**Hand-over note: survey vehicle for a coastal survey contractor**

The customer maps harbours, lakes and cable routes from small workboats. Towed sonar keeps a boat and crew busy all day. They want a torpedo-shaped autonomous underwater vehicle that runs survey lines alone. They will take ten a year.

**Duty**
- Working depth 200 m, IP68; every vehicle is proof-tested at 25 bar.
- Six hours at 1.5 m/s on one charge.
- With no headway, it must hold its heading in a 0.5 m/s current and dip its nose to dive.
- If water gets in at 200 m, it must surface within five minutes.
- A deckhand must be able to cut all power from outside, with the hull shut.
- On the surface it fixes its position by satellite, reports by radio, and shows a light.
- It works in sea and fresh water. Rebalancing must not open any dry space.

**Size**
- At most 3.1 m long, 0.45 m wide and 0.55 m high, and 75 kg dry.
- It travels in crates, so no section may exceed 0.9 m.

**What it must carry or fit**
- Doppler log, 100 mm across, 130 mm tall, 1.3 kg, looking down.
- Two side-scan bars, 372 x 40 mm, looking out 30 degrees below horizontal.
- Forward echo sounder and scanning sonar, each 48 mm across.
- Acoustic modem head, 50 mm across, M10 stem.
- Their chargers, so the supply is 14.4 V nominal.

**Money**
The made parts should cost no more than €15,000 a vehicle, finished. Tooling may cost €5,000 in all. Sensors and bought electronics are priced separately.

**Our side**
We are a small marine equipment firm with a general machine shop and a print room. Local suppliers cast, weld, mould plastic and rubber, cut and form sheet, coat metal, and assemble electronics.

# The design

**What the brief comes down to**

Four things set the design: 25 bar on every dry part, 1.5 m/s for six hours, control without headway, and a mass that must equal the water displaced. The sensors all need open water, and the Doppler log alone is 130 mm tall.

**Why the hull is 200 mm across**

The dry bays run from station 830 to 2,400, measured in millimetres from the nose. That is 1,570 mm, or 49 L at 200 mm diameter. A 160 mm hull needs 2,450 mm for the same volume and makes the vehicle about 3.7 m long, against 3.1 m allowed. A 250 mm hull with the same bays displaces 77 L. It would have to weigh about 79 kg before the bow and tail are counted, against 75 kg.

**Flooded ends, dry middle**

The nose, bow module, sensor module and tail flood. A dry bow would need pressure-tight seals round two thruster tunnels, the log and two sonars. Flooded, these need only a fairing and a plug at a bulkhead. Foam in the nose, bow, sensor module and tail carries part of their weight.

The hull's fairings are about 4 mm of ASA, printed and painted. Laminated or moulded shells look smoother, but the many different shapes would use up the €5,000 for tooling, and ten sets a year never repay it.

**Holding out 25 bar**

The four dry tubes are 6061-T6, turned from stock tube. Between lands that keep the stock's wall, the bays are bored to a 6 mm wall: 2.5 MPa x 100 / 6 = 42 MPa of hoop stress. The thinnest ring is the clamp groove, with 3.3 mm left: 2.5 x 93.3 / 3.3 = 71 MPa, ignoring the spigot inside it. The alloy yields at about 240 MPa. A 6 mm wall buckles before it yields: over the longest bay it holds 2.6 x 69,000 x (6/194)^2.5 / (553/194 - 0.08) = 10.9 MPa. The flat 16 mm bulkheads see 1.24 x 2.5 x (82/16)² = 81 MPa, about doubled at a hole. I go no thinner, because the vehicle already carries seventeen trim plates of 0.25 kg and metal saved would come back as more plates.

**Joints that open on deck**

Six joints divide the vehicle. Bolted flanges would stand out into the flow, and a threaded ring would twist the cables. I use an inner ring with a spigot each way and a clamp band in two halves, whose sloping ridges draw the rims together. Each band is 35 mm wide, stands 1.5 mm proud, or 5.5 mm at its two lugs, and has four M4 screws. Each spigot that enters a dry tube carries two O-rings. A dowel sets the angle.

**Thrust, and steering without headway**

Two battery modules give 2 x 14.4 V x 50 Ah = 1,440 Wh, or 240 W over six hours. Electronics take up to 5 A, 72 W. The remaining 168 W, at an assumed one-third efficiency, gives 56 W / 1.5 m/s = 37 N. Drag must stay below that.

I buy stock flooded thrusters. They need no shaft seal, and developing our own would not fit the budget. Four at the stern give 51 N each ahead. The ideal power for 51 N through the 3,280 mm² annulus is 99 W. At half that efficiency the shaft takes 199 W, which at 3,800 rpm is 0.5 N m, the motor's rating; its short peak is 0.7 N m. There is no gearing. A 5 mm shaft runs in plastic bushes, whose flanges see 51 N / 75 mm² = 0.7 MPa at full thrust and about 0.1 MPa at cruise.

Movable fins do nothing at rest. The worst turning moment from a 0.5 m/s current is about ½ x 1,025 x 0.5² x 0.082 m³ = 10.5 N m. The stern thrusters are toed 5 degrees to follow the tail's taper, so their thrust lines pass about 0.15 m to the side of the vehicle's middle. Driven against each other, at the 41 N that each gives astern, they turn it with 4 x 41 N x 0.15 m = 25 N m. But they also push the tail sideways with 4 x 41 N x sin 5° x 0.71 = 10 N, so the vehicle drifts as it turns. So the bow gets two 80 mm tunnels, one across and one upright, to push the other way. An estimated 35 N, 1.04 m ahead of the middle, gives 36 N m in yaw; the upright one gives about 32 N m in pitch. The four fins are fixed.

Each stern thruster sits on a milled 6061 bracket, in a slot in the tail hub, with one M5 screw. Astern thrust is the worse case: 41 N x 78 mm / 8 mm = 400 N in the screw, or 28 MPa in an M5; even the softest 316 screws yield at 210 MPa.

**Power, heat and the stop**

Six motors at 22 A and 5 A of electronics make 137 A. One 80 A module cannot supply that; two in parallel carry 69 A each. The motor drives are screwed to the two aluminium bulkheads, so the sea cools them. A magnetic switch on the sail drops the main contactor and turns off the electronics from outside. The light has its own reserve, which would keep it flashing for another 48 hours, so I buy one with a magnetic on-off switch. The same magnet, held to the dome, works it.

**Coming up with a leak**

Each bay has two leak probes. A wet probe keeps the contactor in and drives the vehicle up. Pointed upward, the stern gives about 203 N, enough to lift some 20 kg of water. But the water then runs aft through the open rings to the stern motors' drives, and may stop them long before that. A drop weight would work without power, but needs a release and a spare weight after each use. I left it out, and so a leak that stops the drives or takes the power sinks the vehicle. Before release the flooded bow must get one that falls at a leak or when the power fails, and is pinned whenever the vehicle is out of the water; its weight, and the foam and room that it needs, have to be worked out from the leak that it must outlift and the five minutes allowed.

**Mast and sail**

The light shines through a clear dome at the front of the mast. Antennas need a wall that radio passes, so the mast is an acrylic tube, 54 mm across with a 5 mm wall. At its seals the wall is 3 mm: 2.5 x 27 / 3 = 22.5 MPa, against about 70 MPa in a short test. Acrylic creeps, so I still need the supplier's long-term limit, and a thicker wall if that is lower. It lies along the top of a printed sail, which keeps the height down.

**Trays and cables**

Each bay's equipment sits on a bent 5052 tray, screwed to the ring or bulkhead ahead of it. The tube slides off and leaves the tray open. An acetal disc steadies the tray's free end. Laser and brake need no tooling.

The leads of the motors and bow sensors end in underwater plugs, five at the front bulkhead and four at the rear. Cables crossing a joint have spare turns, so the joint can be drawn apart before it is unplugged.

**Balance in two waters**

Ten trim plates lie in the flooded bow and tail, about equally far from the centre of buoyancy. For fresh water four come off each end: 8 x 0.22 kg of wet weight against 65.8 L x 0.025 = 1.65 kg of lost lift. The dry hull stays shut, but the lower bow cover must come off, and so must the lower tail shell with the keel fin and the two lower thrusters.

**Order of building**

1. On the bench, fit out the front bulkhead, the trays, and the centre tube with its sonar bars, modem head, sail and mast.
2. Slide the first tube over its tray. For each bay after it, plug the cables that cross the joint, push in its ring and tray, slide on its tube, and close the band.
3. Close the aft tube with the rear bulkhead, then build the tail on it.
4. Build the sensor module, bow module and nose as one unit. Hold it 80 mm off the front bulkhead, plug in five leads, and close the last band.
5. Vacuum-test, proof-test at 25 bar, then trim in a tank.

For service, open the joints at both ends of the bay concerned and unplug the cables there; then its tube slides off. The aft bay takes longest: the thrusters, the upper and lower fins and the tail shells come off first, because the shells cover the rear bulkhead's screws.

**Check against the brief**

- Length, width, height: met, at 2.79, 0.374 and 0.484 m. Should the drop weight need a longer bow, 0.31 m is left.
- Mass: met without the drop weight on two estimates, 64 kg as specified and 65.8 L x 1.025 - 0.65 = 66.8 kg from displacement and lift; to be weighed. The drop weight and its foam may add 75 - 66.8 = 8.2 kg at most.
- Sections: met. The longest, aft bay with tail, is 0.73 m including its spigot.
- 200 m, IP68 and 25 bar: to be tested. The lowest rating given for a pressure fitting is the depth sensor's 30 bar. The relief valve, vacuum ports, modem head, sonar bars, magnetic switch, service socket and plug, and foam have none yet, and must be bought for 25 bar.
- Six hours at 1.5 m/s: to be tested; drag must stay under 37 N.
- Heading and nose-down at rest: to be tested.
- Surfacing within five minutes: missed if the leak stops the stern drives or takes the power; otherwise to be tested, and I estimate three. The model lacks the drop weight.
- Outside power cut: provided, with a magnet at the sail and then at the dome; the stop circuit and the light's switch are to be tested.
- Position, radio and light: to be tested afloat, once the radio's weak spot below is mended.
- Sea and fresh water: met on paper; to be confirmed in the tank.
- Given sensors and 14.4 V: met for fit and supply; the echo sounder's signal through its window is to be tested, and the customer asked whether the chargers can make up the charging diodes' drop.
- Cost: not costed; before release, quotes must show the made parts within €15,000 and tooling within €5,000. Printed fairings, stock thrusters, and turned and bent parts without tooling serve it.

Weak spots, all still open:
- Lift in the sea is only about 0.65 kg. With a larger leak and no power, the vehicle sinks.
- That lift raises little more than the mast tube, so waves will interrupt the radio. It needs more lift, or a slim whip antenna in the 0.066 m of height left.
- The centre of mass lies only about 9.5 mm below the centre of buoyancy, less in fresh water, and so far roll is left to that alone. The heel in turns has to be worked out; too much calls for lower ballast or correction by the stern thrusters.
- Three zinc anodes guard the bulkheads and centre tube. The other tubes and the bands rely on their coatings, and must get anodes or a bond to a guarded part.

design.py (build123d, millimetres) builds the pieces and their assembly, and ends with product, the parts list, where each made piece names the folder of its shop programs. Its other words: bodies: what moves as one, the first standing still; joins: how the copies of a body hold; joints: a tree, each at 0 in the pose drawn; cables: drawn only; order: each copy with the way it comes from, and how far; show: about six seconds of the product at work; yearly: how many are made in a year; spec: the ratings, loads, sizes and flows of such a product; drives: what moves each axis; balances: it walks, flies, swims or balances. Part 1 of 4:

FILE: design.py
"""Modular survey AUV: three flooded bow modules, a pressure hull of four bays and a flooded tail, with six propellers."""

from collections import defaultdict
from contextlib import contextmanager
from functools import cache
from math import atan, cos, degrees, pi, radians, sin, tan
from typing import NamedTuple

from build123d import *


# X runs aft from the nose tip along the hull's axis. Angles round the hull rise from the port side (-Y).
# Profiles of round pieces are lists of (x, radius).

# ---- Hull ----
HULL_R = 100
FIN_R = 187  # the fins' tips; the lower one touches the floor, but ashore the hull lies in cradles
JOINTS = (270, 557, 830, 1081, 1634, 2088)
TAIL_X = 2400
SKIN = 4
VENT_D, BOW_VENTS, SENSOR_VENTS, TAIL_VENT = 5, (310, 426), (605, 712), 44  # let air out at the crown and water at the keel
SEAT_R = HULL_R - SKIN
SEAM = 0.3  # between a half shell and the hull's middle plane
TUBE_R = 88.9  # bore of the stock tube
BAY_R = 94  # the bays are bored out to a wall of 6
BAY_REACH = 184  # a longer bay keeps a stiffening land in its middle
CENTRE_REACH = 94  # the centre bay is bored out as far as its blind holes allow
SEAL_R = 90  # seal bores 180 H7 for O-rings 175 x 3
SPIGOT_R = SEAL_R - 0.05
GLAND_R, GLAND_W, CORD = 87.5, 4.15, 3
PRISE_AT, PRISE_ANGLES, PRISE_D = 28.5, (-30, 210), 6  # blind holes for the tool that pulls a joint apart

# ---- Joints: distances are from the middle of the band ----
BAND_W, BAND_R = 35, 101.5
BAND_BREAK = 0.4  # chamfer on the outer edges, which stand proud of the hull
BAND_GAP = 1.6  # half the slit between the two halves
LUG_R, LUG_TOP, LUG_FOOT = 105.5, 17, 30
BAND_SCREW_X, BAND_SCREW_R, BAND_SCREW_SEAT = 10, 100.5, 14
COLLAR = 3  # half the joint ring's collar
FLANK, GROOVE_R, SHOULDER = (11, 11.7), 93.3, 17.7  # the rim's sloping flank and its groove
RIM = [(COLLAR, SEAT_R - 0.5), (COLLAR + 0.5, SEAT_R), (FLANK[0], SEAT_R), (FLANK[1], GROOVE_R), (SHOULDER, GROOVE_R)]
RIDGE_R, CHANNEL_R = 93.9, 96.6  # the band bears on the flanks alone, with 0.6 to draw in
SPIGOT, GLANDS = 23, (6, 14)
RING_R, WEB_R, WEB = 82, 60, 4  # inside of a joint ring
BULKHEAD_T = 16
DOWEL_R, DOWEL_D, DOWEL_L = 93, 3, 16

# ---- Frames of the flooded modules ----
RIM_WEB, RIM_END, RIM_BORE_R = 24, 35, 66
RIM_VENT_D, RIM_VENTS = 10, [(0, 82), (0, -82)]  # vent and drain the recesses of the joint rings and the front bulkhead
COVER_SCREW_AT = 28.5
UPPER_SCREWS, LOWER_SCREWS = (5, 36, 76), (-5, -48, -76)
TIE_AT, TIE_D = 52, 12.7
STRAP_Y, STRAP_W, STRAP_T, STRAP_Z, STRAP_SEAT = 94, 25.4, 6.35, 8.4, 99.2
BOW_STRAP, BOW_PAIR_X, BOW_SEAM_XS = (404, 510), 413, (443, 472, 501)
SENSOR_STRAP, SENSOR_PAIR_X = (673, 713), 693
SWAY_X, HEAVE_X, TUNNEL_R, TUNNEL_WALL = 356, 478, 40, 4
TUNNEL_BREAK = 1  # chamfer on the sharp inner edge of each mouth, under the covers
SLEEVE_D, SLEEVES_MEET = 20, 417
CORE_SHIFT, GRILLE_AT, GRILLE_L, GRILLE_SCREW = 4, 85, 12, 8
LOG_X, LOG_PORT_D, LOG_TOP = 657, 106, 38
HANGER_L, HANGER_NOTCH, HANGER_FLOOR = 50, 32, 52
HANGER_SCREW_X, HANGER_ANGLE, LOG_SCREWS = 14.5, 63, (14, 22)
FOAM_L, FOAM_R, FOAM_HOLE_D, FOAM_LANE_D = 75, 94, 14.3, 20
CROWN_X, CROWN_L, CROWN_W, CROWN_Z, CROWN_BLOCKS = 315, 35, 124, 63, 3
LOG_LANES = {"sway": (50, -20), "heave": (-50, -20), "sounder": (50, 16), "scanner": (-50, 16), "log": (-28, 46)}

# ---- Nose ----
NOSE = [(39, 52), (60, 63), (85, 74), (115, 83.5), (150, 91.5), (195, 97.5), (JOINTS[0] - RIM_END, HULL_R)]
NOSE_ROOM = [(86, 69.5), (115, 79.3), (150, 87.4), (195, 93.5), (JOINTS[0] - RIM_END - 2, SEAT_R + 0.2)]
NOSE_SCREWS, NOSE_VENTS = (-48, -5, 36, 76), (-11, 29)
TIP_R, TIP_SEAT_R, TIP_END, TIP_SCREW_X, TIP_SCREW_SEAT = 49.5, 44, 66, 56, 54
SOUNDER_D, SOUNDER_X, SOUNDER_SCREW_Y = 48, 16, 36
TIP_ROOM_R, TIP_WALL, TIP_FLAT_R = 29, 4, 11  # the tip is a flooded sonar dome, open to the nose above and below the sounder
HEAD_X, HEAD_D, HEAD_FOOT, HEAD_TOP = 205, 48, 36, 115
SADDLE, SADDLE_Z = (173, 233), 55
SADDLE_SCREWS, SADDLE_ANGLE = ((181, 94.9), (205, 97.4), (227, 98.9)), 49
POST_Y, POST_FOOT, POST_L, SPACER_L, POST_D, POST_BORE = 31, 75, 28, 17, 7.94, 4.2
GUARD_R, GUARD_BORE_R, GUARD_EAR_R, GUARD_T = 33, 26, 5.5, 4.76
NOSE_PORT_X, NOSE_PORT_D = 160, 22
SADDLE_VENT_D = 3  # lets out the air behind the saddle
NOSE_FOAM = [(84, 66), (115, 78), (158, 87.5), (SADDLE[0] + 0.5, 87.5)]

# ---- Sail and mast ----
SAIL_W, SAIL_WALL, SAIL_FOOT, SAIL_TOP = 70, 3.6, 85, 252
SAIL_FRONT, SAIL_RAKE, SAIL_NOSE, SAIL_KNUCKLE, SAIL_BACK, SAIL_BACK_W = 1267, 15, 40, 1482, 1517, 26
SAIL_UPPER_BACK, SAIL_STEP, SAIL_LAND = 1506, (145, 195), 95
SAIL_POST_X, SAIL_POST_T, SAIL_SCREW_ZS = 1459, 15.88, (113, 225)
POST_LEG, POST_FLOOR, POST_TOP, POST_SCREW_Y = 11, 109, 232, 12
RELIEF_X, VACUUM_X, PORT_SEAT = 1296, 1324, 99.2
SAIL_PORTS = {"gnss": 1352, "radio": 1378, "switch": 1404, "service": 1430}
HAND_HOLE, HAND_HOLE_AT = (64, 46, 14), (1336, 125)  # to starboard: it drains the sail, and a hand reaches the vacuum port
POST_ANODE_Z, DRIVER_HOLE_D = 150, 8
SERVICE_Z, SWITCH_AT, LOOP_Z, LOOP_Y = 112, (1500, -23.7, 117), 201, 4.5
MAST_X, MAST_L, MAST_Z, MAST_R = 1300, 199, 269, 27
MAST_BORE_R, MAST_SEAL_R = 22, 24  # the cast tube, 54 x 5, is bored out at each end for O-rings 44 x 2.5
MAST_RELIEF_R, MAST_RELIEF = 24.8, (6.6, 8.8)  # the O-rings pass the screw hole unsqueezed, then meet a 20 degree lead-in
CAP_T, CAP_SPIGOT, CAP_GLANDS, CAP_GLAND_R, CAP_GLAND_W, CAP_SCREW_AT = 10, 20, (9.6, 14.3), 22, 3.15, 4.5
DOME_R, DOME_H, DOME_SEAT = 19, 16, 3
MAST_PORTS = {"vent": (-10, 9), "gnss": (10, 9), "radio": (0, -11.5)}  # y and z on the rear cap
DOME_FLANGE_R, DOME_SPIGOT, DOME_ROOM = 21, 6, (12, 18)
DOME_GLAND_R, DOME_GLAND, DOME_CORD = 16.7, 1.5, 2  # face seal for an O-ring 28 x 2
RETAINER_T, RETAINER_SCREW_R = 2.28, 24
TIE_XS, TIE_W, TIE_T = (1337, 1460), 4.8, 1.3
CARRIER_L, CARRIER_HOOP_R, CARRIER_SCREWS = 156, 20.2, (15, -1)
MODEM_X, MODEM_D, MODEM_TOP, MODEM_SEAT, MODEM_FOOT = 1235, 50, 152, 97, (40, 5)
SCOOP = [(1168, HULL_R + 1), (1208, MODEM_SEAT), (1257, MODEM_SEAT), (1273, HULL_R + 1)]  # the flat in the crown, as (x, z)
SONAR_X, SONAR_L, SONAR_W, SONAR_TOP, SONAR_ANGLES = 1352, 372, 40, 117, (-30, 210)
SONAR_SCREW_X, SONAR_SEAT = 168, 110
SONAR_STUB_X, SONAR_STUB_END, STUB_GLANDS, STUB_GLAND_R, STUB_GLAND_W = -139, 86, (90.5, 95), 3.8, 2

# ---- Tail: x from its seam ----
TAIL = [(0, HULL_R), (60, 98.5), (110, 95.5), (150, 91), (200, 82.5), (250, 70), (300, 53), (340, 31.5), (378, 2)]
TAIL_ROOM = [(26, 95.5), (110, 91.5), (150, 87), (200, 78.4), (250, 65.8), (270, 59.5)]
LIP_L, LIP_R, LIP_BORE_R = 18, 95.5, 91
REAR_FACE, REAR_SPIGOT, REAR_GLANDS, REAR_RECESS_R = 24, -26, (-21, -13), 76
TAIL_SCREW_X, TAIL_SCREW_SEAT, TAIL_SCREWS = 8.5, 97.8, (15, 45, 75)
LOCK_ANGLES = (30, 150, 210, 330)
REAR_PORT_R = 50
HUB, HUB_R, HUB_SLOT, HUB_SCREW_X, HUB_SCREW_SEAT, HUB_ANGLE = (270, 304), 44, 5, 293, 50, 15
TIP_SOLID, BRACKET_SLOT = 326, 318  # where the cone's solid end and the slots in it begin
RIB_T, RIB_BEND, RIB_FOOT, RIB_SCREW_T = 6.35, 9.6, 30, 19
RIB_FRONT, RIB_REAR, RIB_FRONT_SCREWS, RIB_REAR_SCREW = (50, 86), (14, 38), (58, 76), 26
TANG, TANG_ROOT_R, TANG_TIP_X, TANG_R = (209, 251), 70, 222, 130
FIN_LEAD, FIN_SWEEP, FIN_TRAIL, FIN_ROOT_R, FIN_FULLNESS = 227, 19, 302, 45, 0.125
FIN_SCREWS, FIN_SEAT = {"Fin": ((232, 96), (234, 110)), "Keel fin": ((232, 86), (238, 122))}, 5.4
FIN_VENTS, FIN_VENT_D = ((249, 91), (249, 104)), 3.5  # they open into the tang's pocket
TAIL_FOAM_X, TAIL_FOAM_L, TAIL_FOAM_R = 90, 50, 83
THRUSTER_X, THRUSTER_R, TOE, THRUSTER_ANGLES = 333, 89, 5, (45, 135, 225, 315)
BRACKET_W, BRACKET_R, BRACKET_SCREW_R, BRACKET_END, BRACKET_T = 12, (14, 30), 22, 332, 6

# ---- Thruster, a stock unit that is drawn in its parts: x aft from the duct's lip; its pad faces -Z ----
DUCT_L, DUCT_R, DUCT_EXIT_R, THROAT_R, CONE_TIP = 44, 48.5, 43.5, 39.5, 57
PAD_R, PAD_X, PAD_PITCH, PAD_W, PAD_THREAD = 52, 21, 19, 28, 6  # four M3 on a 19 mm square
DUCT_DIMPLE, DUCT_DIMPLE_AT = (6, 9), (15, 47)  # shallow moulded recesses round the duct
CORE_R, BASE, NOSE_CONE_L = 20, (-20, -2), 25
ARM_R, ARM_W, ARM_TIP, ARM_SCREW_X, ARM_SCREW_SEAT = 41, 9, (3, 13), 8, 45
CONE_SCREW_Y, CONE_SCREW_SEAT, LEAD_R = 14, -25, 13
MOTOR_LEAD_D, LEAD_D = 6, 5  # the motors' cables, and all other wet ones but the service lead
WET_BARREL, WET_PLUG_D, WET_PLUG_L = (12, 12), 15, 42  # the connectors in which these end at the bulkheads
STEM_D, STEM_END, STEM_FLANGE_D, STEM_FLANGE = 12, 17, 16, 3  # bearing tube
SHAFT_D, SHAFT, BUSH_D, BUSH_L = 5, (-28, 28), 7, 8
STATOR_D, STATOR_X, ROTOR_D, ROTOR_END, ROTOR_SCREW_Y = 28, -1, 35, 24, 9
ROTOR_VENT_D, ROTOR_VENT_Z = 5, 12  # water flushes the motor, and air leaves it, through rotor and hub
PROP_R, PROP_PITCH, PROP_X, PROP_END, PROP_SEAT = 38, 94, 24, 33, 28
BLADE = ((14, 19, 3.4), (28, 28, 2.4), (39, 21, 1.6))  # radius, chord, thickness

# ---- Trays and what they carry ----
DECK_Z, TRAY_T, TRAY_BEND, TRAY_W, TRAY_WALL_Z, TRAY_SHOULDER = -62, 2.28, 2.3, 120, -38, 24
CHEEK_END, EAR_Z, EAR_Y, EAR_SCREWS, TOE_W = 128, 28, 76, (70, 21), 82  # the walls rise into cheeks, whose ears are screwed to the ring
TAB_Z, REAR_TAB_W, TAB_SCREW_Z, REAR_SCREW_Y = -41, 48, -48, 14
DISC_R, DISC_T, DISC_BORE_R, DISC_SILL, DISC_MOUTH, DISC_NOTCH, DISC_BRIDGE_R = 88.2, 9.53, 72, -40, 40, 16, 18
LOOM_Z, SONAR_LEAD_R = 66, 73  # where the leads of the centre hull's fittings run aft
STANDOFF_L, BOARD_T = 8, 1.6
BOARD_Z = DECK_Z - TRAY_T + STANDOFF_L
PROBE_HOLE_Y, PROBE_HOLE_D, PROBES_AT = -43, 6, (52, 12)  # a leak probe near each end of a tray
WEIGHT, WEIGHT_PITCH, STUD_L = (100, 50.8, 6.35), 80, 25  # plates of 0.25 kg; a pair of studs under a tray takes two
# The wet stations lie equally far before and behind the centre of buoyancy, and are reached with the hull shut.
# As drawn they ballast it for the sea; for fresh water four plates come off each. A shim trims it by two degrees.
BOW_TRIM, BOW_PLATES, BOW_TRIM_SEAT = (368, 0, -90), 4, -97  # room for five
TAIL_TRIM, TAIL_PLATES = (120, 54), 3  # on each side of the lower rib
SHIM_T, SHIMS = 0.76, 1  # on each wet stack
DRIVE, DRIVE_SCREW, DRIVE_PLUGS, PLUG_H = (44, 28, 14), (16, 10), {"phases": 14, "power": 0, "signal": -12}, 7
# Motor drives on the bulkheads: y, z, and the side on which the phase plug lies.
BOW_DRIVES = {"sway": (0, 36, 1), "heave": (0, -22, -1)}
STERN_DRIVES = {45: (0, 6, -1), 135: (-9, 49, 1), 225: (48, 6, 1), 315: (-48, 6, -1)}
DEPTH_PORT, BOW_ANODE, ANODE_D, ANODE_T = (36, 44), (0, -47), 36, 7


class Unit(NamedTuple):
    """A bought unit on a tray: its station, size, tapped feet and the plugs on its top."""
    x: float
    size: tuple
    feet: list
    plugs: dict


class Board(NamedTuple):
    size: tuple
    holes: list
    plugs: dict


def corners(x, y):
    return [(-x, -y), (x, -y), (x, y), (-x, y)]


def diagonal(x, y):
    return corners(x, y)[::2]


# The patch block's aft row takes the leads that are fast to the centre hull, its forward row those of the tray.
WALL_LEADS = ("port", "head", "radio", "service", "switch", "gnss", "starboard")
TRAY_LEADS = ("aft charge", "forward charge", "port", "head", "radio", "service", "switch", "gnss", "starboard")
PATCH_PLUGS = {f"{key} in": (8, 15 * (k - 3)) for k, key in enumerate(WALL_LEADS)} | {key: (-8, 11.5 * (k - 4)) for k, key in enumerate(TRAY_LEADS)}
UNITS = {
    "Sensor hub": Unit(908, (36, 98, 20), diagonal(10, 40), {"scanner": (-9, -42), "log": (-9, -28), "sway": (-9, -12), "heave": (-9, 12), "depth": (-9, 29), "sounder": (-9, 42), "link": (9, -20), "power": (9, -38), "inertial": (9, 34)}),
    "Inertial unit": Unit(963, (68, 82, 68), corners(26, 33), {"data": (-20, 34)}),
    "Sonar unit": Unit(1134, (84, 100, 34), diagonal(33, 32), {"port": (30, -28), "starboard": (30, 28), "link": (0, -12), "power": (0, 12)}),
    "Modem unit": Unit(1216, (70, 84, 30), diagonal(26, 34), {"head": (-8, 0), "link": (22, -32), "power": (22, 32)}),
    "Computer": Unit(1326, (140, 104, 44), corners(58, 42), {"gnss": (-25, 0), "radio": (2, 0), "modem": (-56, -32), "link": (56, -40), "power": (56, 42), "bus": (56, 20)}),
    "Network switch": Unit(1425, (48, 100, 24), diagonal(15, 40), {"computer": (-12, -40), "sonar": (-12, -12), "hub": (12, -18), "service": (-12, 2), "power": (12, 44)}),
    "Converter": Unit(1480, (52, 100, 22), diagonal(17, 40), {"in": (-14, -20), "sonar": (-14, 10), "modem": (14, 26), "computer": (-14, 33), "switch": (14, 42)}),
    "Patch block": Unit(1576, (32, 104, 30), diagonal(8, 42), PATCH_PLUGS),
    "Main fuse": Unit(2160, (24, 84, 22), diagonal(0, 36), {"hotel": (0, -12), "aft": (4, -31), "forward": (4, 31), "out": (-6, 16)}),
    "Contactor": Unit(2200, (44, 84, 50), diagonal(0, 35), {"in": (0, -12), "out": (0, 12), "coil": (14, 0)}),
    "Bus block": Unit(2250, (44, 104, 24), diagonal(14, 44), {"plus": (4, 39), "aft": (0, -42), "forward": (-12, 44), "hotel": (-12, -2), "sway": (-12, 23), "heave": (-12, -25), 315: (12, -27), 45: (12, -9), 135: (12, 9), 225: (12, 27)}),
}
PACK_XS, PACK, PACK_FEET, PACK_CELLS, CELL_PITCH, CELL_D = (1741, 1916), (174, 110, 75), corners(64.5, 32.25), (8, 5), 21.5, 21
PACK_POLES, PACK_POLE_X, PACK_POLE_Z, CHARGE_Y = {"plus": -22, "minus": -38}, 56, 80, -30
BAY_BOARD = Board((44, 70), corners(13, 30), {"in": (9, 15), "out": (-9, 15), "load": (-11, -4), "switch": (12, 0), "bus": (12, -13), "probe": (0, -28)})
SAFETY_BOARD = Board((56, 100), corners(21, 44), {"supply": (-19, 35), "trunk": (-19, 18), "coil": (-20, -18), 315: (22, -28), 135: (22, -14), 45: (22, 14), 225: (22, 28)})
MAST_BOARD = Board((146, 38), corners(66, 14.5), {"data": (54, 0), "supply": (-50, 0), "beacon": (-22, 0)})
SAFETY_X, MAST_BOARD_X, MAST_BOARD_Z = 2306, -80, -5.6
# Each bay: the joint ahead of it, the end of its tray, its units, and how many trim plates lie at each station; empty ones balance other payloads.
BAYS = {
    "Navigation": (JOINTS[2], 1047, ["Sensor hub", "Inertial unit"], {}),
    "Centre": (JOINTS[3], 1600, ["Sonar unit", "Modem unit", "Computer", "Network switch", "Converter", "Patch block"], {1200: 0, 1310: 0, 1420: 0, 1530: 0}),
    "Battery": (JOINTS[4], 2054, [], {1755: 2, 1865: 1, 1975: 2}),
    "Aft": (JOINTS[5], 2340, ["Main fuse", "Contactor", "Bus block"], {2265: 2}),
}
BAY_BOARD_XS = {"Navigation": 1020, "Centre": 1533, "Battery": 2027, "Aft": 2123}

PITCH = {2: 0.4, 2.5: 0.45, 3: 0.5, 4: 0.7, 5: 0.8, 6: 1, 8: 1.25, 10: 1.5}
CLEAR = {2: 2.4, 3: 3.4, 4: 4.5, 5: 5.5, 6: 6.6}
CLINCH_HOLE = 5.4  # for M4 clinch nuts
PILOT = 2.3  # for 2.9 tapping screws
ON_BASE = (Align.CENTER, Align.CENTER, Align.MIN)
HANGING = (Align.CENTER, Align.CENTER, Align.MAX)


# ---------------------------------------------------------------- places and common features
def polar(r, angle):
    return -r * cos(radians(angle)), r * sin(radians(angle))


def both_sides(angles):
    return [a for angle in angles for a in (angle, 180 - angle)]


def radial(x, angle, r):
    """A place on the hull whose Z points outward."""
    return Plane((x, *polar(r, angle)), x_dir=(1, 0, 0), z_dir=(0, *polar(1, angle))).location


def aft(x, y=0, z=0):
    return Plane((x, y, z), x_dir=(0, 1, 0), z_dir=(1, 0, 0)).location


def fore(x, y=0, z=0):
    return Plane((x, y, z), x_dir=(0, 1, 0), z_dir=(-1, 0, 0)).location


def beam(x, y, z):
    """A place whose Z points out to the side on which it lies."""
    return Plane((x, y, z), x_dir=(1, 0, 0), z_dir=(0, y, 0)).location


def down(x, y, z):
    return Location((x, y, z), (180, 0, 0))


def mirrored(profile, length=0):
    return [(length - x, r) for x, r in reversed(profile)]


def outline(points, plane=Plane.XY):
    with BuildSketch(plane) as sketch:
        with BuildLine():
            Polyline(*points, close=True)
        make_face()
    return sketch.sketch


def turn(profile, mode=Mode.ADD):
    revolve(outline(profile), Axis.X, mode=mode)


def sink(places, d, depth, above=0.0):
    """Round holes or seats with a flat floor, from `above` each place down to `depth` under it."""
    with Locations(*[place * Pos(0, 0, above) for place in places]):
        Cylinder(d / 2, depth + above, align=HANGING, mode=Mode.SUBTRACT)


def screw_seats(places, size, depth, head, above=6):
    sink(places, CLEAR[size], depth)
    sink(places, head, 0, above)


class Drilled(NamedTuple):
    """Like holes that are drilled in a jig; depth is that of the full diameter."""
    places: list
    d: float
    depth: float
    tap: float = 0
    thread: float = 0
    countersink: float = 0
    reamed: bool = False


def tapped(places, size, thread, spare=3):
    return Drilled(places, round(size - PITCH[size], 1), thread + spare * PITCH[size], size, thread)


def drill(*groups):
    for holes in groups:
        r, mouth = holes.d / 2, (holes.tap or holes.d) / 2
        side = [(mouth, 1), (mouth, -holes.thread), (r, -holes.thread)] if holes.tap else [(r, 1)]
        if holes.countersink:
            side = [(holes.countersink / 2, 1), (holes.countersink / 2, 0), (r, r - holes.countersink / 2)]
        section = [(0, 1), *side, (r, -holes.depth), (0, -holes.depth - 0.6 * r)]
        bit = revolve(outline(section, Plane.XZ), Axis.Z, mode=Mode.PRIVATE)
        with Locations(*holes.places):
            add(bit, mode=Mode.SUBTRACT)


def gland(x, width=GLAND_W, top=SPIGOT_R, floor=GLAND_R):
    return [(x, top), (x, floor), (x + width, floor), (x + width, top)]


# ---------------------------------------------------------------- pressure hull
SEAL_BORE = [(COLLAR, SEAL_R + 0.7), (COLLAR + 2, SEAL_R), (SPIGOT + 2, SEAL_R), (SPIGOT + 4, TUBE_R)]
HULL_END = [*RIM, (SHOULDER, HULL_R - 0.5), (SHOULDER + 0.5, HULL_R)]
BAY_START = [(42, TUBE_R), (54, BAY_R)]
BAY_LAND = [(BAY_REACH - 12, BAY_R), (BAY_REACH, TUBE_R)]
CENTRE_LAND = [(CENTRE_REACH - 12, BAY_R), (CENTRE_REACH, TUBE_R)]
NAVIGATION_L, CENTRE_L, BATTERY_L, AFT_L = (b - a for a, b in zip(JOINTS[2:], (*JOINTS[3:], TAIL_X)))
AFT_LIP = [(AFT_L - 0.5, HULL_R), (AFT_L, HULL_R - 0.5), (AFT_L, LIP_R), (AFT_L + LIP_L - 0.5, LIP_R), (AFT_L + LIP_L, LIP_R - 0.5)]
AFT_BORE = [(AFT_L - 84, BAY_R), (AFT_L - 72, TUBE_R), (AFT_L - 30, TUBE_R), (AFT_L - 28, SEAL_R), (AFT_L - 4, SEAL_R), (AFT_L - 1, LIP_BORE_R), (AFT_L + LIP_L - 1, LIP_BORE_R), (AFT_L + LIP_L, LIP_BORE_R + 0.5)]


def rim_holes(length=0, r=HULL_R):
    """The dowel hole and the two prising holes of a rim, and of a second rim `length` further aft."""
    dowels = [fore(COLLAR, 0, DOWEL_R)] + [aft(length - COLLAR, 0, DOWEL_R)] * bool(length)
    stations = [PRISE_AT] + [length - PRISE_AT] * bool(length)
    return [Drilled(dowels, DOWEL_D + 0.4, 6), Drilled([radial(x, a, r) for x in stations for a in PRISE_ANGLES], PRISE_D, 5)]


def hull_tube(length, bore):
    with BuildPart() as tube:
        turn([*HULL_END, *mirrored(HULL_END, length), *reversed([*bore, *mirrored(bore, length)])])
        drill(*rim_holes(length))
    return tube.part


@cache
def make_navigation_hull():
    return hull_tube(NAVIGATION_L, SEAL_BORE + BAY_START)


@cache
def make_battery_hull():
    return hull_tube(BATTERY_L, SEAL_BORE + BAY_START + BAY_LAND)


MODEM_PORT = Pos(MODEM_X - JOINTS[3], 0, MODEM_SEAT)
CENTRE_PORTS = [Pos(x - JOINTS[3], 0, PORT_SEAT) for x in (RELIEF_X, VACUUM_X, *SAIL_PORTS.values())]
PORT_FACE_D = 21
CENTRE_HOLES = [
    tapped([Pos(SAIL_POST_X - JOINTS[3], y, (HULL_R**2 - y**2) ** 0.5) for y in (-POST_SCREW_Y, POST_SCREW_Y)], 4, 7.4, 1.6),
    tapped([radial(SONAR_X + x - JOINTS[3], a, HULL_R) for x in (-SONAR_SCREW_X, SONAR_SCREW_X) for a in SONAR_ANGLES], 4, 7.2, 1.6),
    Drilled([radial(SONAR_X + SONAR_STUB_X - JOINTS[3], a, HULL_R) for a in SONAR_ANGLES], 10, 14, countersink=11.2, reamed=True),
]


@cache
def make_centre_hull():
    # Its middle keeps the stock's wall, which takes the blind holes of the sail and the sonar bars
    with BuildPart() as tube:
        add(hull_tube(CENTRE_L, SEAL_BORE + BAY_START + CENTRE_LAND))
        extrude(outline([(x - JOINTS[3], z) for x, z in SCOOP], Plane.XZ), amount=HULL_R, both=True, mode=Mode.SUBTRACT)
        sink(CENTRE_PORTS, PORT_FACE_D, 0, 3)
        sink([MODEM_PORT, *CENTRE_PORTS], 10, 14)
        drill(*CENTRE_HOLES)
    return tube.part


TAIL_SCREW_ANGLES = both_sides([*TAIL_SCREWS, *(-a for a in TAIL_SCREWS)])
AFT_HOLES = [
    *rim_holes(),
    Drilled([radial(AFT_L + TAIL_SCREW_X, a, LIP_R) for a in TAIL_SCREW_ANGLES], CLEAR[4], 6),
    Drilled([radial(AFT_L + TAIL_SCREW_X, a, LIP_R) for a in LOCK_ANGLES], CLEAR[4], 6, countersink=9.4),
]


@cache
def make_aft_hull():
    with BuildPart() as tube:
        turn([*HULL_END, *AFT_LIP, *reversed([*SEAL_BORE, *BAY_START, *AFT_BORE])])
        drill(*AFT_HOLES)
    return tube.part


def flank_x(r):
    return FLANK[0] + (FLANK[1] - FLANK[0]) * (SEAT_R - r) / (SEAT_R - GROOVE_R)


BAND_INSIDE = [(-BAND_W / 2, RIDGE_R), (-flank_x(RIDGE_R), RIDGE_R), (-flank_x(CHANNEL_R), CHANNEL_R)]
BAND_SEATS = [beam(x, -BAND_SCREW_SEAT, BAND_SCREW_R) for x in (-BAND_SCREW_X, BAND_SCREW_X)]
BAND_THREADS = [Pos(0, 0, -2 * BAND_SCREW_R) * seat * Pos(0, 0, BAND_GAP - BAND_SCREW_SEAT) * Rot(180, 0, 0) for seat in BAND_SEATS]
BAND_HEAD_D, BAND_TAPPING = 7.6, tapped(BAND_THREADS, 4, 12, 2)
LUG_FOOT_Z = (BAND_R**2 - LUG_FOOT**2) ** 0.5


@cache
def band_outline():
    """Both halves: a circle with a low lug above and below, blended in."""
    with BuildSketch() as sketch:
        Circle(BAND_R)
        Polygon(*[(s * y, s * z) for s in (1, -1) for y, z in ((LUG_FOOT + 2, LUG_FOOT_Z - 1.5), (LUG_TOP, LUG_R), (-LUG_TOP, LUG_R), (-LUG_FOOT - 2, LUG_FOOT_Z - 1.5))], align=None)
        fillet(sketch.vertices().filter_by(lambda v: LUG_TOP + 1 < abs(v.X) < BAND_R / 2), 12)
        fillet(sketch.vertices().filter_by(lambda v: abs(v.X) < LUG_TOP + 0.1), 8)
    return sketch.sketch


@cache
def make_half_band():
    # The port half: screw seats above, threads below. Turned over, it is the starboard half.
    with BuildPart() as band:
        extrude(Plane.YZ * band_outline(), amount=BAND_W / 2, both=True)
        chamfer(band.faces().filter_by(Axis.X).edges(), BAND_BREAK)
        split(bisect_by=Plane.XZ.offset(BAND_GAP))
        turn([(-BAND_W / 2, 0), *BAND_INSIDE, *mirrored(BAND_INSIDE), (BAND_W / 2, 0)], Mode.SUBTRACT)
        screw_seats(BAND_SEATS, 4, BAND_SCREW_SEAT, BAND_HEAD_D, 20)
        drill(BAND_TAPPING)
    return band.part


# ---------------------------------------------------------------- nose
def cover_seats(x, angles):
    return [radial(x, a, HULL_R - 0.6) for a in both_sides(angles)]


NOSE_SEATS = cover_seats(JOINTS[0] - COVER_SCREW_AT, NOSE_SCREWS)
TIP_SEATS = [radial(TIP_SCREW_X, a, TIP_SCREW_SEAT) for a in THRUSTER_ANGLES]
SADDLE_SEATS = [radial(x, a, r) for x, r in SADDLE_SCREWS for a in both_sides([SADDLE_ANGLE])]
HEAD_SEATS = [down(HEAD_X, y, HEAD_FOOT - 6) for y in (-15, 15)]
POST_SEATS = [Pos(HEAD_X, y, POST_FOOT) for y in (-POST_Y, POST_Y)]


@cache
def make_nose_shell():
    with BuildPart() as shell:
        with BuildSketch():
            with BuildLine():
                Spline(*NOSE)
                Polyline(NOSE[-1], (JOINTS[0] - SHOULDER, HULL_R), (JOINTS[0] - SHOULDER, NOSE_ROOM[-1][1]), NOSE_ROOM[-1])
                Spline(*NOSE_ROOM)
                Polyline(NOSE_ROOM[0], (TIP_END - 4, TIP_SEAT_R + 0.2), (NOSE[0][0], TIP_SEAT_R + 0.2), NOSE[0])
            make_face()
        revolve(axis=Axis.X)
        screw_seats(NOSE_SEATS, 4, 6, 8.4)
        screw_seats(TIP_SEATS, 3, 12, 7, 12)
        screw_seats(SADDLE_SEATS, 3, 6, 6.4)
        sink([radial(JOINTS[0] - COVER_SCREW_AT, a, HULL_R) for a in both_sides(NOSE_VENTS)], 3, 6, 1)
        sink([radial(JOINTS[0] - PRISE_AT, a, HULL_R) for a in PRISE_ANGLES], PRISE_D + 0.5, 6, 1)
        sink([Pos(HEAD_X, 0, HULL_R)], HEAD_D + 1.5, 20)
        sink([Pos(NOSE_PORT_X, 0, HULL_R)], NOSE_PORT_D, 20)
        sink([Pos(SADDLE[1], 0, HULL_R)], SADDLE_VENT_D, 6, 1)
        sink(POST_SEATS, POST_D + 0.8, 0, HULL_R - POST_FOOT)
        sink(HEAD_SEATS, 6, 0, 2 * HULL_R)  # drains, through which a driver reaches the sonar's screws
    return shell.part


TIP_BACK = [(NOSE[0][0], TIP_R), (NOSE[0][0], TIP_SEAT_R), (TIP_END - 1, TIP_SEAT_R), (TIP_END, TIP_SEAT_R - 1)]
TIP_BALL_R = (TIP_R**2 + NOSE[0][0] ** 2) / (2 * NOSE[0][0])
TIP_INNER_R = TIP_BALL_R - TIP_WALL
TIP_WINDOW = [(TIP_BALL_R - (TIP_INNER_R**2 - r**2) ** 0.5, r) for r in (TIP_ROOM_R, TIP_FLAT_R)]
TIP_BORE = [(TIP_END, TIP_ROOM_R + 0.5), (TIP_END - 0.5, TIP_ROOM_R), TIP_WINDOW[0]]
TIP_HOLES = [
    tapped([radial(TIP_SCREW_X, a, TIP_SEAT_R) for a in THRUSTER_ANGLES], 3, 11.5),
    tapped([aft(TIP_END, y) for y in (-SOUNDER_SCREW_Y, SOUNDER_SCREW_Y)], 4, 10),
]


@cache
def make_nose_tip():
    with BuildPart() as tip:
        with BuildSketch():
            with BuildLine():
                RadiusArc((0, 0), TIP_BACK[0], TIP_BALL_R)
                Polyline(*TIP_BACK, *TIP_BORE)
                RadiusArc(*TIP_WINDOW, -TIP_INNER_R)
                Polyline(TIP_WINDOW[1], (TIP_WINDOW[1][0], 0), (0, 0))
            make_face()
        revolve(axis=Axis.X)
        drill(*TIP_HOLES)
    return tip.part


@cache
def make_guard_ring():
    with BuildPart() as ring:
        with BuildSketch():
            Circle(GUARD_R)
            Circle(GUARD_BORE_R, mode=Mode.SUBTRACT)
            with Locations((0, -POST_Y), (0, POST_Y)):
                Circle(GUARD_EAR_R)
                Circle(CLEAR[4] / 2, mode=Mode.SUBTRACT)
        extrude(amount=GUARD_T)
    return ring.part


def guard_tube(length):
    with BuildPart() as post:
        turn([(0, POST_BORE / 2), (0, POST_D / 2), (length, POST_D / 2), (length, POST_BORE / 2)])
    return post.part


@cache
def make_guard_post():
    return guard_tube(POST_L)


@cache
def make_guard_spacer():
    return guard_tube(SPACER_L)


# ---------------------------------------------------------------- covers of the bow and sensor modules
def ring_seats(joint, angles):
    return cover_seats(JOINTS[joint] + COVER_SCREW_AT, angles) + cover_seats(JOINTS[joint + 1] - COVER_SCREW_AT, angles)


def strap_seats(xs, z):
    return [beam(x, y, z) for x in xs for y in (-STRAP_SEAT, STRAP_SEAT)]


HANGER_SEATS = [seat for x in (-HANGER_SCREW_X, HANGER_SCREW_X) for seat in cover_seats(LOG_X + x, [HANGER_ANGLE])]


def half_cover(joint, side, strap, pair_x):
    """The upper (side 1) or lower (-1) cover aft of a joint, with the flats that its seam straps lie on."""
    start, end = JOINTS[joint] + SHOULDER, JOINTS[joint + 1] - SHOULDER
    with BuildPart() as cover:
        turn([(start, SEAT_R), (start, HULL_R), (end, HULL_R), (end, SEAT_R)])
        with Locations(*[(sum(strap) / 2, y, 0) for y in (-STRAP_Y - 1.5, STRAP_Y + 1.5)]):
            Box(strap[1] - strap[0] + 4, 3, 40)
        split(bisect_by=Plane.XY.offset(side * SEAM), keep=Keep.TOP if side > 0 else Keep.BOTTOM)
        screw_seats(ring_seats(joint, UPPER_SCREWS if side > 0 else LOWER_SCREWS), 4, 6, 8.4)
        screw_seats(strap_seats([pair_x], side * STRAP_Z), 4, 6, 8.4)
        if side < 0:
            stations = (JOINTS[joint] + PRISE_AT, JOINTS[joint + 1] - PRISE_AT)
            sink([radial(x, a, HULL_R) for x in stations for a in PRISE_ANGLES], PRISE_D + 0.5, 6, 1)
    return cover.part


def weight_holes(place):
    return [place * Pos(x, 0, 0) for x in (-WEIGHT_PITCH / 2, WEIGHT_PITCH / 2)]


BOW_TRIM_SEATS = weight_holes(down(BOW_TRIM[0], 0, BOW_TRIM_SEAT))


def bow_cover(side):
    with BuildPart() as cover:
        add(half_cover(0, side, BOW_STRAP, BOW_PAIR_X))
        sink([beam(SWAY_X, -HULL_R, 0), Pos(HEAVE_X, 0, HULL_R)], 2 * TUNNEL_R, 2 * HULL_R + 1, 1)
        screw_seats(strap_seats(BOW_SEAM_XS, 0), 4, 6, 8.4)
        sink([radial(x, 90 * side, HULL_R) for x in BOW_VENTS], VENT_D, 6, 1)
    return cover.part


@cache
def make_upper_bow_cover():
    return bow_cover(1)


@cache
def make_lower_bow_cover():
    with BuildPart() as cover:
        add(bow_cover(-1))
        with Locations(BOW_TRIM):  # the pad of the trim plates
            Box(WEIGHT[0], WEIGHT[1] - 10, 6.5, align=HANGING)
        screw_seats(BOW_TRIM_SEATS, 5, 8, 10.4)
    return cover.part


@cache
def make_upper_sensor_cover():
    with BuildPart() as cover:
        add(half_cover(1, 1, SENSOR_STRAP, SENSOR_PAIR_X))
        screw_seats(HANGER_SEATS, 4, 6, 8.4)
        sink([Pos(x, 0, HULL_R) for x in SENSOR_VENTS], VENT_D, 6, 1)
    return cover.part


@cache
def make_lower_sensor_cover():
    with BuildPart() as cover:
        add(half_cover(1, -1, SENSOR_STRAP, SENSOR_PAIR_X))
        sink([Pos(LOG_X, 0, -HULL_R / 2)], LOG_PORT_D, HULL_R)
    return cover.part


@cache
def make_grille():
    # Its face is at z = 0 and its rim reaches into the tunnel.
    rim, bar, deep = TUNNEL_R - 0.2, 1.8, 8
    with BuildPart() as grille:
        with BuildSketch():
            with PolarLocations((10 + rim) / 2 - 0.5, 8):
                Rectangle(rim - 10, bar)
            for r in (26, 11):
                with BuildSketch(mode=Mode.PRIVATE) as hoop:
                    Circle(r)
                    Circle(r - bar, mode=Mode.SUBTRACT)
                add(hoop.sketch)
        extrude(amount=-deep)
        with BuildSketch():
            Circle(rim)
            Circle(rim - 3, mode=Mode.SUBTRACT)
            with Locations((0, rim - 6.5), (0, 6.5 - rim)):
                Rectangle(6.5, 10)
        extrude(amount=-GRILLE_L)
        sink([beam(0, y, -GRILLE_SCREW) for y in (-rim, rim)], PILOT, 10, 1)
    return grille.part


# ---------------------------------------------------------------- sail and mast
SAIL_SEATS = [beam(SAIL_POST_X, y, z) for z in SAIL_SCREW_ZS for y in (-SAIL_W / 2, SAIL_W / 2)]
FACET = Vector((SAIL_W - SAIL_BACK_W) / 2, SAIL_KNUCKLE - SAIL_BACK, 0).normalized()
SWITCH_SEAT = Plane(Vector(SWITCH_AT) - FACET * 0.5, x_dir=(0, 0, 1), z_dir=FACET).location
SERVICE_SEAT = aft(SAIL_BACK, 0, SERVICE_Z)
SAIL_INSERTS, INSERT_L, BOSS_L = {8: SWITCH_SEAT, 10: SERVICE_SEAT}, 12, 15
MOULDING_D, MOULDING_END = 7.4, 24  # the service socket's back is moulded onto its lead
SERVICE_LEAD_D = 6.5  # four charging cores of 0.5 mm2 and two Ethernet pairs
TIE_R = MAST_R + 2


def sail_section(z, wall):
    half, nose = SAIL_W / 2 - wall, SAIL_NOSE - wall
    shoulder = SAIL_FRONT + (z - SAIL_FOOT) * tan(radians(SAIL_RAKE)) + SAIL_NOSE
    back, knuckle, back_half = SAIL_BACK - wall, SAIL_KNUCKLE - 0.3 * wall, SAIL_BACK_W / 2 - 0.55 * wall
    with BuildSketch(Plane.XY.offset(z)) as section:
        with BuildLine():
            EllipticalCenterArc((shoulder, 0), nose, half, start_angle=90, arc_size=180)
            FilletPolyline((shoulder, -half), (knuckle, -half), (back, -back_half), (back, back_half), (knuckle, half), (shoulder, half), radius=12 - 2 * wall)
        make_face()
    return section.sketch


def sail_form(wall):
    top, back, upper = SAIL_TOP - wall, SAIL_BACK + 1 - wall, SAIL_UPPER_BACK - wall
    lead = SAIL_FRONT + (SAIL_TOP - SAIL_FOOT) * tan(radians(SAIL_RAKE)) + wall
    with BuildPart() as form:
        loft([sail_section(SAIL_FOOT, wall), sail_section(SAIL_TOP + 1, wall)], ruled=True)
        with BuildSketch(Plane.XZ):
            with BuildLine():
                Polyline((lead - 12, top - 26), (SAIL_FRONT - 5, SAIL_FOOT), (back, SAIL_FOOT), (back, SAIL_STEP[0]), (upper, SAIL_STEP[1]), (upper, top - 20))
                RadiusArc((upper, top - 20), (upper - 20, top), -20)
                Line((upper - 20, top), (lead + 22, top))
                RadiusArc((lead + 22, top), (lead - 12, top - 26), -36)
            make_face()
        extrude(amount=SAIL_W, both=True, mode=Mode.INTERSECT)
    return form.part


@cache
def make_sail():
    with BuildPart() as room:
        add(sail_form(SAIL_WALL))
        sink([aft(SAIL_BACK, 0, MAST_Z)], 2 * (MAST_R + 4), 300)
        with Locations(SWITCH_SEAT * Pos(-20, 0, 0), SERVICE_SEAT * Pos(0, -20, 0) * Rot(0, 0, 90)):  # bosses for the inserts
            Box(60, 18, BOSS_L, align=HANGING, mode=Mode.SUBTRACT)
    with BuildPart() as sail:
        add(sail_form(0))
        add(room.part, mode=Mode.SUBTRACT)
        sink([aft(SAIL_BACK + 5)], 2 * HULL_R + 0.4, 300)
        split(bisect_by=Plane.XY.offset(SAIL_LAND))
        sink([aft(SAIL_BACK, 0, MAST_Z)], 2 * MAST_R + 0.2, 300)
        for x in TIE_XS:
            with Locations(aft(x, 0, MAST_Z + MAST_R - TIE_R)):
                add(hoop_solid(TIE_R, TIE_T + 0.9, TIE_W + 1), mode=Mode.SUBTRACT)
        sink(SAIL_SEATS, CLEAR[4], 5)
        sink([aft(SAIL_BACK, y, LOOP_Z) for y in (-LOOP_Y, LOOP_Y)], 7, 20)
        sink([SWITCH_SEAT], 14, 0, 3)
        for size, seat in SAIL_INSERTS.items():
            sink([seat], size + 1, INSERT_L + 1, 1)
        sink(SAIL_INSERTS.values(), MOULDING_D + 0.6, BOSS_L + 1)
        with BuildSketch(Plane.XZ):
            with Locations(HAND_HOLE_AT):
                RectangleRounded(*HAND_HOLE)
        extrude(amount=-SAIL_W, mode=Mode.SUBTRACT)
    return sail.part


def hoop_solid(r, thick, wide):
    with BuildPart() as hoop:
        Cylinder(r + thick, wide)
        Cylinder(r, wide, mode=Mode.SUBTRACT)
    return hoop.part


MAST_SCREWS = [beam(x, MAST_R, 0) for x in (CAP_SCREW_AT, MAST_L - CAP_SCREW_AT)]
MAST_HOLES = Drilled(MAST_SCREWS, CLEAR[3], 5)
MAST_BORE = [(0, MAST_RELIEF_R + 0.4), (0.4, MAST_RELIEF_R), (MAST_RELIEF[0], MAST_RELIEF_R), (MAST_RELIEF[1], MAST_SEAL_R), (CAP_SPIGOT + 0.5, MAST_SEAL_R), (CAP_SPIGOT + 2.5, MAST_BORE_R)]


@cache
def make_mast_tube():
    with BuildPart() as tube:
        turn([(0, MAST_R), (MAST_L, MAST_R), *reversed([*MAST_BORE, *mirrored(MAST_BORE, MAST_L)])])
        drill(MAST_HOLES)
    return tube.part


# A cap's shoulder is at x = 0 and its spigot points to +X.
CAP_FIT_R, CAP_PILOT_R = MAST_SEAL_R - 0.08, MAST_RELIEF_R - 0.1
CAP_FLANGE = [(-CAP_T, MAST_R - 0.5), (0.5 - CAP_T, MAST_R), (0, MAST_R), (0, CAP_PILOT_R), (MAST_RELIEF[0] - 0.2, CAP_PILOT_R), (MAST_RELIEF[1] - 0.2, CAP_FIT_R)]
CAP_LEAD = [(CAP_SPIGOT - 1.5, CAP_FIT_R), (CAP_SPIGOT, CAP_FIT_R - 0.5)]
CAP = [*CAP_FLANGE, *(p for x in CAP_GLANDS for p in gland(x, CAP_GLAND_W, CAP_FIT_R, CAP_GLAND_R)), *CAP_LEAD]
WINDOW_R, BEACON_SEAT = 14, (16, 11)
DOME_FLOOR = DOME_SEAT - CAP_T
DOME_BORE = [
    (-CAP_T, DOME_FLANGE_R + 0.2), (DOME_FLOOR, DOME_FLANGE_R + 0.2), (DOME_FLOOR, DOME_GLAND_R), (DOME_FLOOR + DOME_GLAND, DOME_GLAND_R),
    (DOME_FLOOR + DOME_GLAND, WINDOW_R), (BEACON_SEAT[0], WINDOW_R), BEACON_SEAT, (CAP_SPIGOT, BEACON_SEAT[1]),
]
RETAINER_HOLES = [polar(RETAINER_SCREW_R, 30 + 60 * k) for k in range(6)]
FRONT_CAP_HOLES = [tapped([beam(CAP_SCREW_AT, CAP_PILOT_R, 0)], 3, 6.6, 2), tapped([fore(-CAP_T, *hole) for hole in RETAINER_HOLES], 2, 4.5)]
CAP_PORTS = [fore(-CAP_T, -y, z) for y, z in MAST_PORTS.values()]
REAR_CAP_HOLES = [
    tapped([beam(CAP_SCREW_AT, -CAP_PILOT_R, 0)], 3, 6.6, 2),
    tapped([aft(CAP_SPIGOT, y, CARRIER_SCREWS[1]) for y in (-CARRIER_SCREWS[0], CARRIER_SCREWS[0])], 3, 6.5),
    Drilled(CAP_PORTS, 8.5, CAP_T + CAP_SPIGOT + 1, 10, 16),
]


@cache
def make_front_cap():
    with BuildPart() as cap:
        turn([*CAP, *reversed(DOME_BORE)])
        drill(*FRONT_CAP_HOLES)
    return cap.part


@cache
def make_rear_cap():
    with BuildPart() as cap:
        turn([(-CAP_T, 0), *CAP, (CAP_SPIGOT, 0)])
        drill(*REAR_CAP_HOLES)
    return cap.part


DOME_BALL_R = (DOME_R**2 + DOME_H**2) / (2 * DOME_H)
DOME_L, DOME_FIT_R = DOME_H + DOME_SEAT + DOME_SPIGOT, WINDOW_R - 0.2
DOME_BACK = [(DOME_H, DOME_FLANGE_R), (DOME_H + DOME_SEAT, DOME_FLANGE_R), (DOME_H + DOME_SEAT, DOME_FIT_R), (DOME_L - 0.5, DOME_FIT_R), (DOME_L, DOME_FIT_R - 0.5)]


@cache
def make_strobe_dome():
    with BuildPart() as dome:
        with BuildSketch():
            with BuildLine():
                RadiusArc((0, 0), (DOME_H, DOME_R), DOME_BALL_R)
                Polyline((DOME_H, DOME_R), *DOME_BACK, (DOME_L, 0), (0, 0))
            make_face()
        revolve(axis=Axis.X)
        sink([aft(DOME_L)], *DOME_ROOM)
    return dome.part


RETAINER_DRILLING = Drilled([Pos(*hole, RETAINER_T) for hole in RETAINER_HOLES], CLEAR[2], RETAINER_T + 1)


@cache
def retainer_outline():
    with BuildSketch() as sketch:
        Circle(MAST_R)
        Circle(DOME_R + 0.3, mode=Mode.SUBTRACT)
    return sketch.sketch


@cache
def make_dome_retainer():
    with BuildPart() as ring:
        extrude(retainer_outline(), amount=RETAINER_T)
        drill(RETAINER_DRILLING)
    return ring.part


# ---------------------------------------------------------------- tail
def tail_seats(side):
    rim = [radial(TAIL_SCREW_X, side * a, TAIL_SCREW_SEAT) for a in both_sides(TAIL_SCREWS)]
    return rim, [radial(HUB_SCREW_X, side * a, HUB_SCREW_SEAT) for a in both_sides([HUB_ANGLE])]


def thruster_place(angle):
    return radial(THRUSTER_X, angle, THRUSTER_R) * Rot(0, TOE, 0)


LEAD_BEND, LEAD_SLOPE = -28, 43  # a stern motor's cable leaves its nose cone toward the hull
LEAD_WAY = Pos(LEAD_BEND, 0, -LEAD_R) * Rot(0, -90 - LEAD_SLOPE, 0)


def tail_form(grown=0.0):
    points = [(x, r + grown) for x, r in TAIL]
    with BuildPart() as form:
        with BuildSketch():
            with BuildLine():
                Spline(*points)
                Polyline(points[-1], (points[-1][0], 0), (0, 0), points[0])
            make_face()
        revolve(axis=Axis.X)
    return form.part

@cache
def make_tail_shell():
    # The upper half; turned over, it is the lower one.
    seat = [(HUB[0] + 15, HUB_R + 0.1), (HUB[1] + 2, HUB_R + 0.1), (TIP_SOLID, 34), (TIP_SOLID, 0)]
    rim_seats, hub_seats = tail_seats(1)
    with BuildPart() as shell:
        add(tail_form())
        with BuildSketch():
            with BuildLine():
                Spline(*TAIL_ROOM)
                Polyline(TAIL_ROOM[-1], *seat, (0, 0), (0, LIP_R), TAIL_ROOM[0])
            make_face()
        revolve(axis=Axis.X, mode=Mode.SUBTRACT)
        split(bisect_by=Plane.XY.offset(2 * SEAM))
        screw_seats(rim_seats, 4, 4, 10)
        screw_seats(hub_seats, 4, 8, 9, 10)
        sink([Pos(TAIL_VENT, 0, HULL_R)], VENT_D, 8)
        with Locations(*[radial(sum(TANG) / 2, a, 40) for a in (0, 90, 180)]):
            Box(TANG[1] - TANG[0] + 2, RIB_T + 1, 60, align=ON_BASE, mode=Mode.SUBTRACT)
        for angle in THRUSTER_ANGLES[:2]:
            with Locations(radial(BRACKET_SLOT, angle, BRACKET_R[0] - 0.5)):
                Box(60, BRACKET_W + 1, 40, align=(Align.MIN, Align.CENTER, Align.MIN), mode=Mode.SUBTRACT)
            with Locations(radial(BRACKET_END + 9, angle, 26)):
                Box(22, PAD_W + 1.5, 20, align=ON_BASE, mode=Mode.SUBTRACT)
            sink([thruster_place(angle) * LEAD_WAY], WET_PLUG_D + 1, -14, 62)  # passes a motor's plug
    return shell.part


def foil(r):
    """The fin's section at a radius: a four-digit symmetric foil with a blunt trailing edge."""
    lead = FIN_LEAD - (FIN_R - r) * tan(radians(FIN_SWEEP))
    chord, edge = FIN_TRAIL - lead, 0.6
    shape = lambda s: 5 * FIN_FULLNESS * (0.2969 * s**0.5 - 0.126 * s - 0.3516 * s**2 + 0.2843 * s**3 - 0.1036 * s**4)
    side = [(lead + chord * s, chord * shape(s) + edge * s) for s in (0.01, 0.04, 0.12, 0.3, 0.5, 0.75, 1)]
    with BuildSketch(Plane.XY.offset(r)) as section:
        with BuildLine():
            curve = Spline(*reversed(side), (lead, 0), *[(x, -y) for x, y in side])
            Line(curve @ 1, curve @ 0)
        make_face()
    return section.sketch


TANG_EDGE = [(TANG[0], TANG_ROOT_R), (TANG_TIP_X, TANG_R), (TANG[1], TANG_R), (TANG[1], RIB_REAR[1])]


def fin_with(screws):
    with BuildPart() as fin:
        loft([foil(FIN_ROOT_R), foil(FIN_R)], ruled=True)
        add(tail_form(0.8), mode=Mode.SUBTRACT)
        pocket = offset(outline(TANG_EDGE, Plane.XZ), 0.4, kind=Kind.INTERSECTION, mode=Mode.PRIVATE)
        extrude(pocket, amount=RIB_T / 2 + 0.15, both=True, mode=Mode.SUBTRACT)
        screw_seats([beam(x, y, r) for x, r in screws for y in (-FIN_SEAT, FIN_SEAT)], 4, FIN_SEAT, 8.4)
        sink([beam(x, 2 * FIN_SEAT, r) for x, r in FIN_VENTS], FIN_VENT_D, 4 * FIN_SEAT)
    return fin.part


@cache
def make_fin():
    return fin_with(FIN_SCREWS["Fin"])


@cache
def make_keel_fin():
    return fin_with(FIN_SCREWS["Keel fin"])


# ---------------------------------------------------------------- thrusters
ARM_SEATS = [radial(ARM_SCREW_X, a, ARM_SCREW_SEAT) for a in THRUSTER_ANGLES]
PAD_SEATS = [down(PAD_X + x, y, -PAD_R) for x, y in corners(PAD_PITCH / 2, PAD_PITCH / 2)]
CONE_SEATS = [fore(CONE_SCREW_SEAT, y) for y in (-CONE_SCREW_Y, CONE_SCREW_Y)]
PROP_SEATS = [aft(PROP_SEAT, y) for y in (-ROTOR_SCREW_Y, ROTOR_SCREW_Y)]
ROTOR_VENTS = [aft(PROP_END, 0, z) for z in (-ROTOR_VENT_Z, ROTOR_VENT_Z)]


def arm_recesses(place, length):
    """Four grooves that the motor base's arms slide along, to a shoulder."""
    with Locations(*[place * radial(ARM_TIP[1], a, ARM_R + 0.1) for a in THRUSTER_ANGLES]):
        Box(length, ARM_W + 0.5, 8, align=(Align.MAX, Align.CENTER, Align.MAX), mode=Mode.SUBTRACT)


@cache
def make_duct():
    cone_x = PROP_END + 2
    with BuildPart() as duct:
        with BuildSketch():
            with BuildLine():
                RadiusArc((0, DUCT_R - 1.5), (2, DUCT_R), 2.2)
                RadiusArc((2, DUCT_R), (DUCT_L, DUCT_EXIT_R), 220)
                Polyline((DUCT_L, DUCT_EXIT_R), (DUCT_L, DUCT_EXIT_R - 2), (cone_x, THROAT_R), (15, THROAT_R))
                Spline((15, THROAT_R), (5, THROAT_R + 2), (0, DUCT_R - 3), tangents=((-1, 0), (-0.6, 0.8)))
                Line((0, DUCT_R - 3), (0, DUCT_R - 1.5))
            make_face()
            with BuildLine():
                Spline((cone_x, CORE_R), (cone_x + 11, 14.5), (CONE_TIP, 2.5))
                Polyline((CONE_TIP, 2.5), (CONE_TIP, 0), (cone_x, 0), (cone_x, CORE_R))
            make_face()
        revolve(axis=Axis.X)
        with Locations(*[radial((cone_x + DUCT_L) / 2, a, 14) for a in THRUSTER_ANGLES]):
            Box(DUCT_L - cone_x, 2.4, THROAT_R + 3 - 14, align=ON_BASE)
        with BuildSketch(Plane.XY.offset(-PAD_R)):
            with Locations((PAD_X, 0)):
                RectangleRounded(PAD_W + 2, PAD_W, 5)
        extrude(amount=PAD_R - THROAT_R - 2.5)
        arm_recesses(Location(), 20)
        with BuildSketch(*[radial(DUCT_DIMPLE_AT[0], a, DUCT_DIMPLE_AT[1]) for a in (0, 90, 180)]):
            RectangleRounded(*DUCT_DIMPLE, 1.5)
        extrude(amount=3, mode=Mode.SUBTRACT)
        screw_seats(ARM_SEATS, 3, 5, 6.2)
        sink(PAD_SEATS, 3, PAD_THREAD)
    return duct.part


@cache
def make_motor_base():
    arm = [(BASE[0] + 4, CORE_R - 3), (ARM_TIP[0], ARM_R - 5), (ARM_TIP[1], ARM_R - 5), (ARM_TIP[1], ARM_R - 9), (BASE[1] - 1, CORE_R + 1), (BASE[1] - 1, CORE_R - 3)]
    with BuildPart() as base:
        fit, flange = STEM_D / 2 + 0.1, STEM_FLANGE_D / 2 + 0.2
        turn([(BASE[0], flange), (BASE[0], CORE_R), (BASE[1], CORE_R), (BASE[1], 9), (STATOR_X, 9), (STATOR_X, fit), (BASE[0] + STEM_FLANGE, fit), (BASE[0] + STEM_FLANGE, flange)])
        for angle in THRUSTER_ANGLES:
            extrude(outline(arm, Plane.XY.rotated((angle, 0, 0))), amount=2, both=True)
        with Locations(*[radial(ARM_SCREW_X, a, ARM_R) for a in THRUSTER_ANGLES]):
            Box(ARM_TIP[1] - ARM_TIP[0], ARM_W, 11, align=HANGING)
        sink([radial(ARM_SCREW_X, a, ARM_R) for a in THRUSTER_ANGLES], PILOT, 10)
        sink([fore(BASE[0], y) for y in (-CONE_SCREW_Y, CONE_SCREW_Y)], PILOT, 11)
        sink([fore(BASE[0], 0, -LEAD_R)], MOTOR_LEAD_D + 0.8, STATOR_X - BASE[0])
    return base.part


@cache
def make_nose_cone():
    with BuildPart() as cone:
        with BuildSketch():
            with Locations((BASE[0], 0)):
                Ellipse(NOSE_CONE_L, CORE_R)
                Rectangle(NOSE_CONE_L, CORE_R, align=(Align.MAX, Align.MIN), mode=Mode.INTERSECT)
        revolve(axis=Axis.X)
        sink([aft(BASE[0])], 15, 11)
        with Locations((BASE[0], 0, MOTOR_LEAD_D / 2 + 0.5 - LEAD_R)):
            Box(24, MOTOR_LEAD_D + 1, CORE_R, align=(Align.MAX, Align.CENTER, Align.MAX), mode=Mode.SUBTRACT)
        with BuildSketch(Plane.YZ.offset(CONE_SCREW_SEAT)):
            with Locations((-CORE_R, 0), (CORE_R, 0)):
                SlotCenterToCenter(2 * (CORE_R - CONE_SCREW_Y), 6.2)
        extrude(amount=-NOSE_CONE_L, mode=Mode.SUBTRACT)
        sink(CONE_SEATS, CLEAR[3], 6)
    return cone.part


def blade_section(r, chord, thick, hand):
    half, edge = chord / 2, 0.35
    pitch_angle = degrees(atan(PROP_PITCH / (2 * pi * r)))
    with BuildSketch(Plane((PROP_X, 0, r)).rotated((0, 0, hand * (pitch_angle - 90)))) as section:
        with BuildLine():
            for s in (1, -1):
                ThreePointArc((-s * half, s * edge), (0, s * thick / 2), (s * half, s * edge))
                Line((s * half, edge), (s * half, -edge))
        make_face()
    return section.sketch
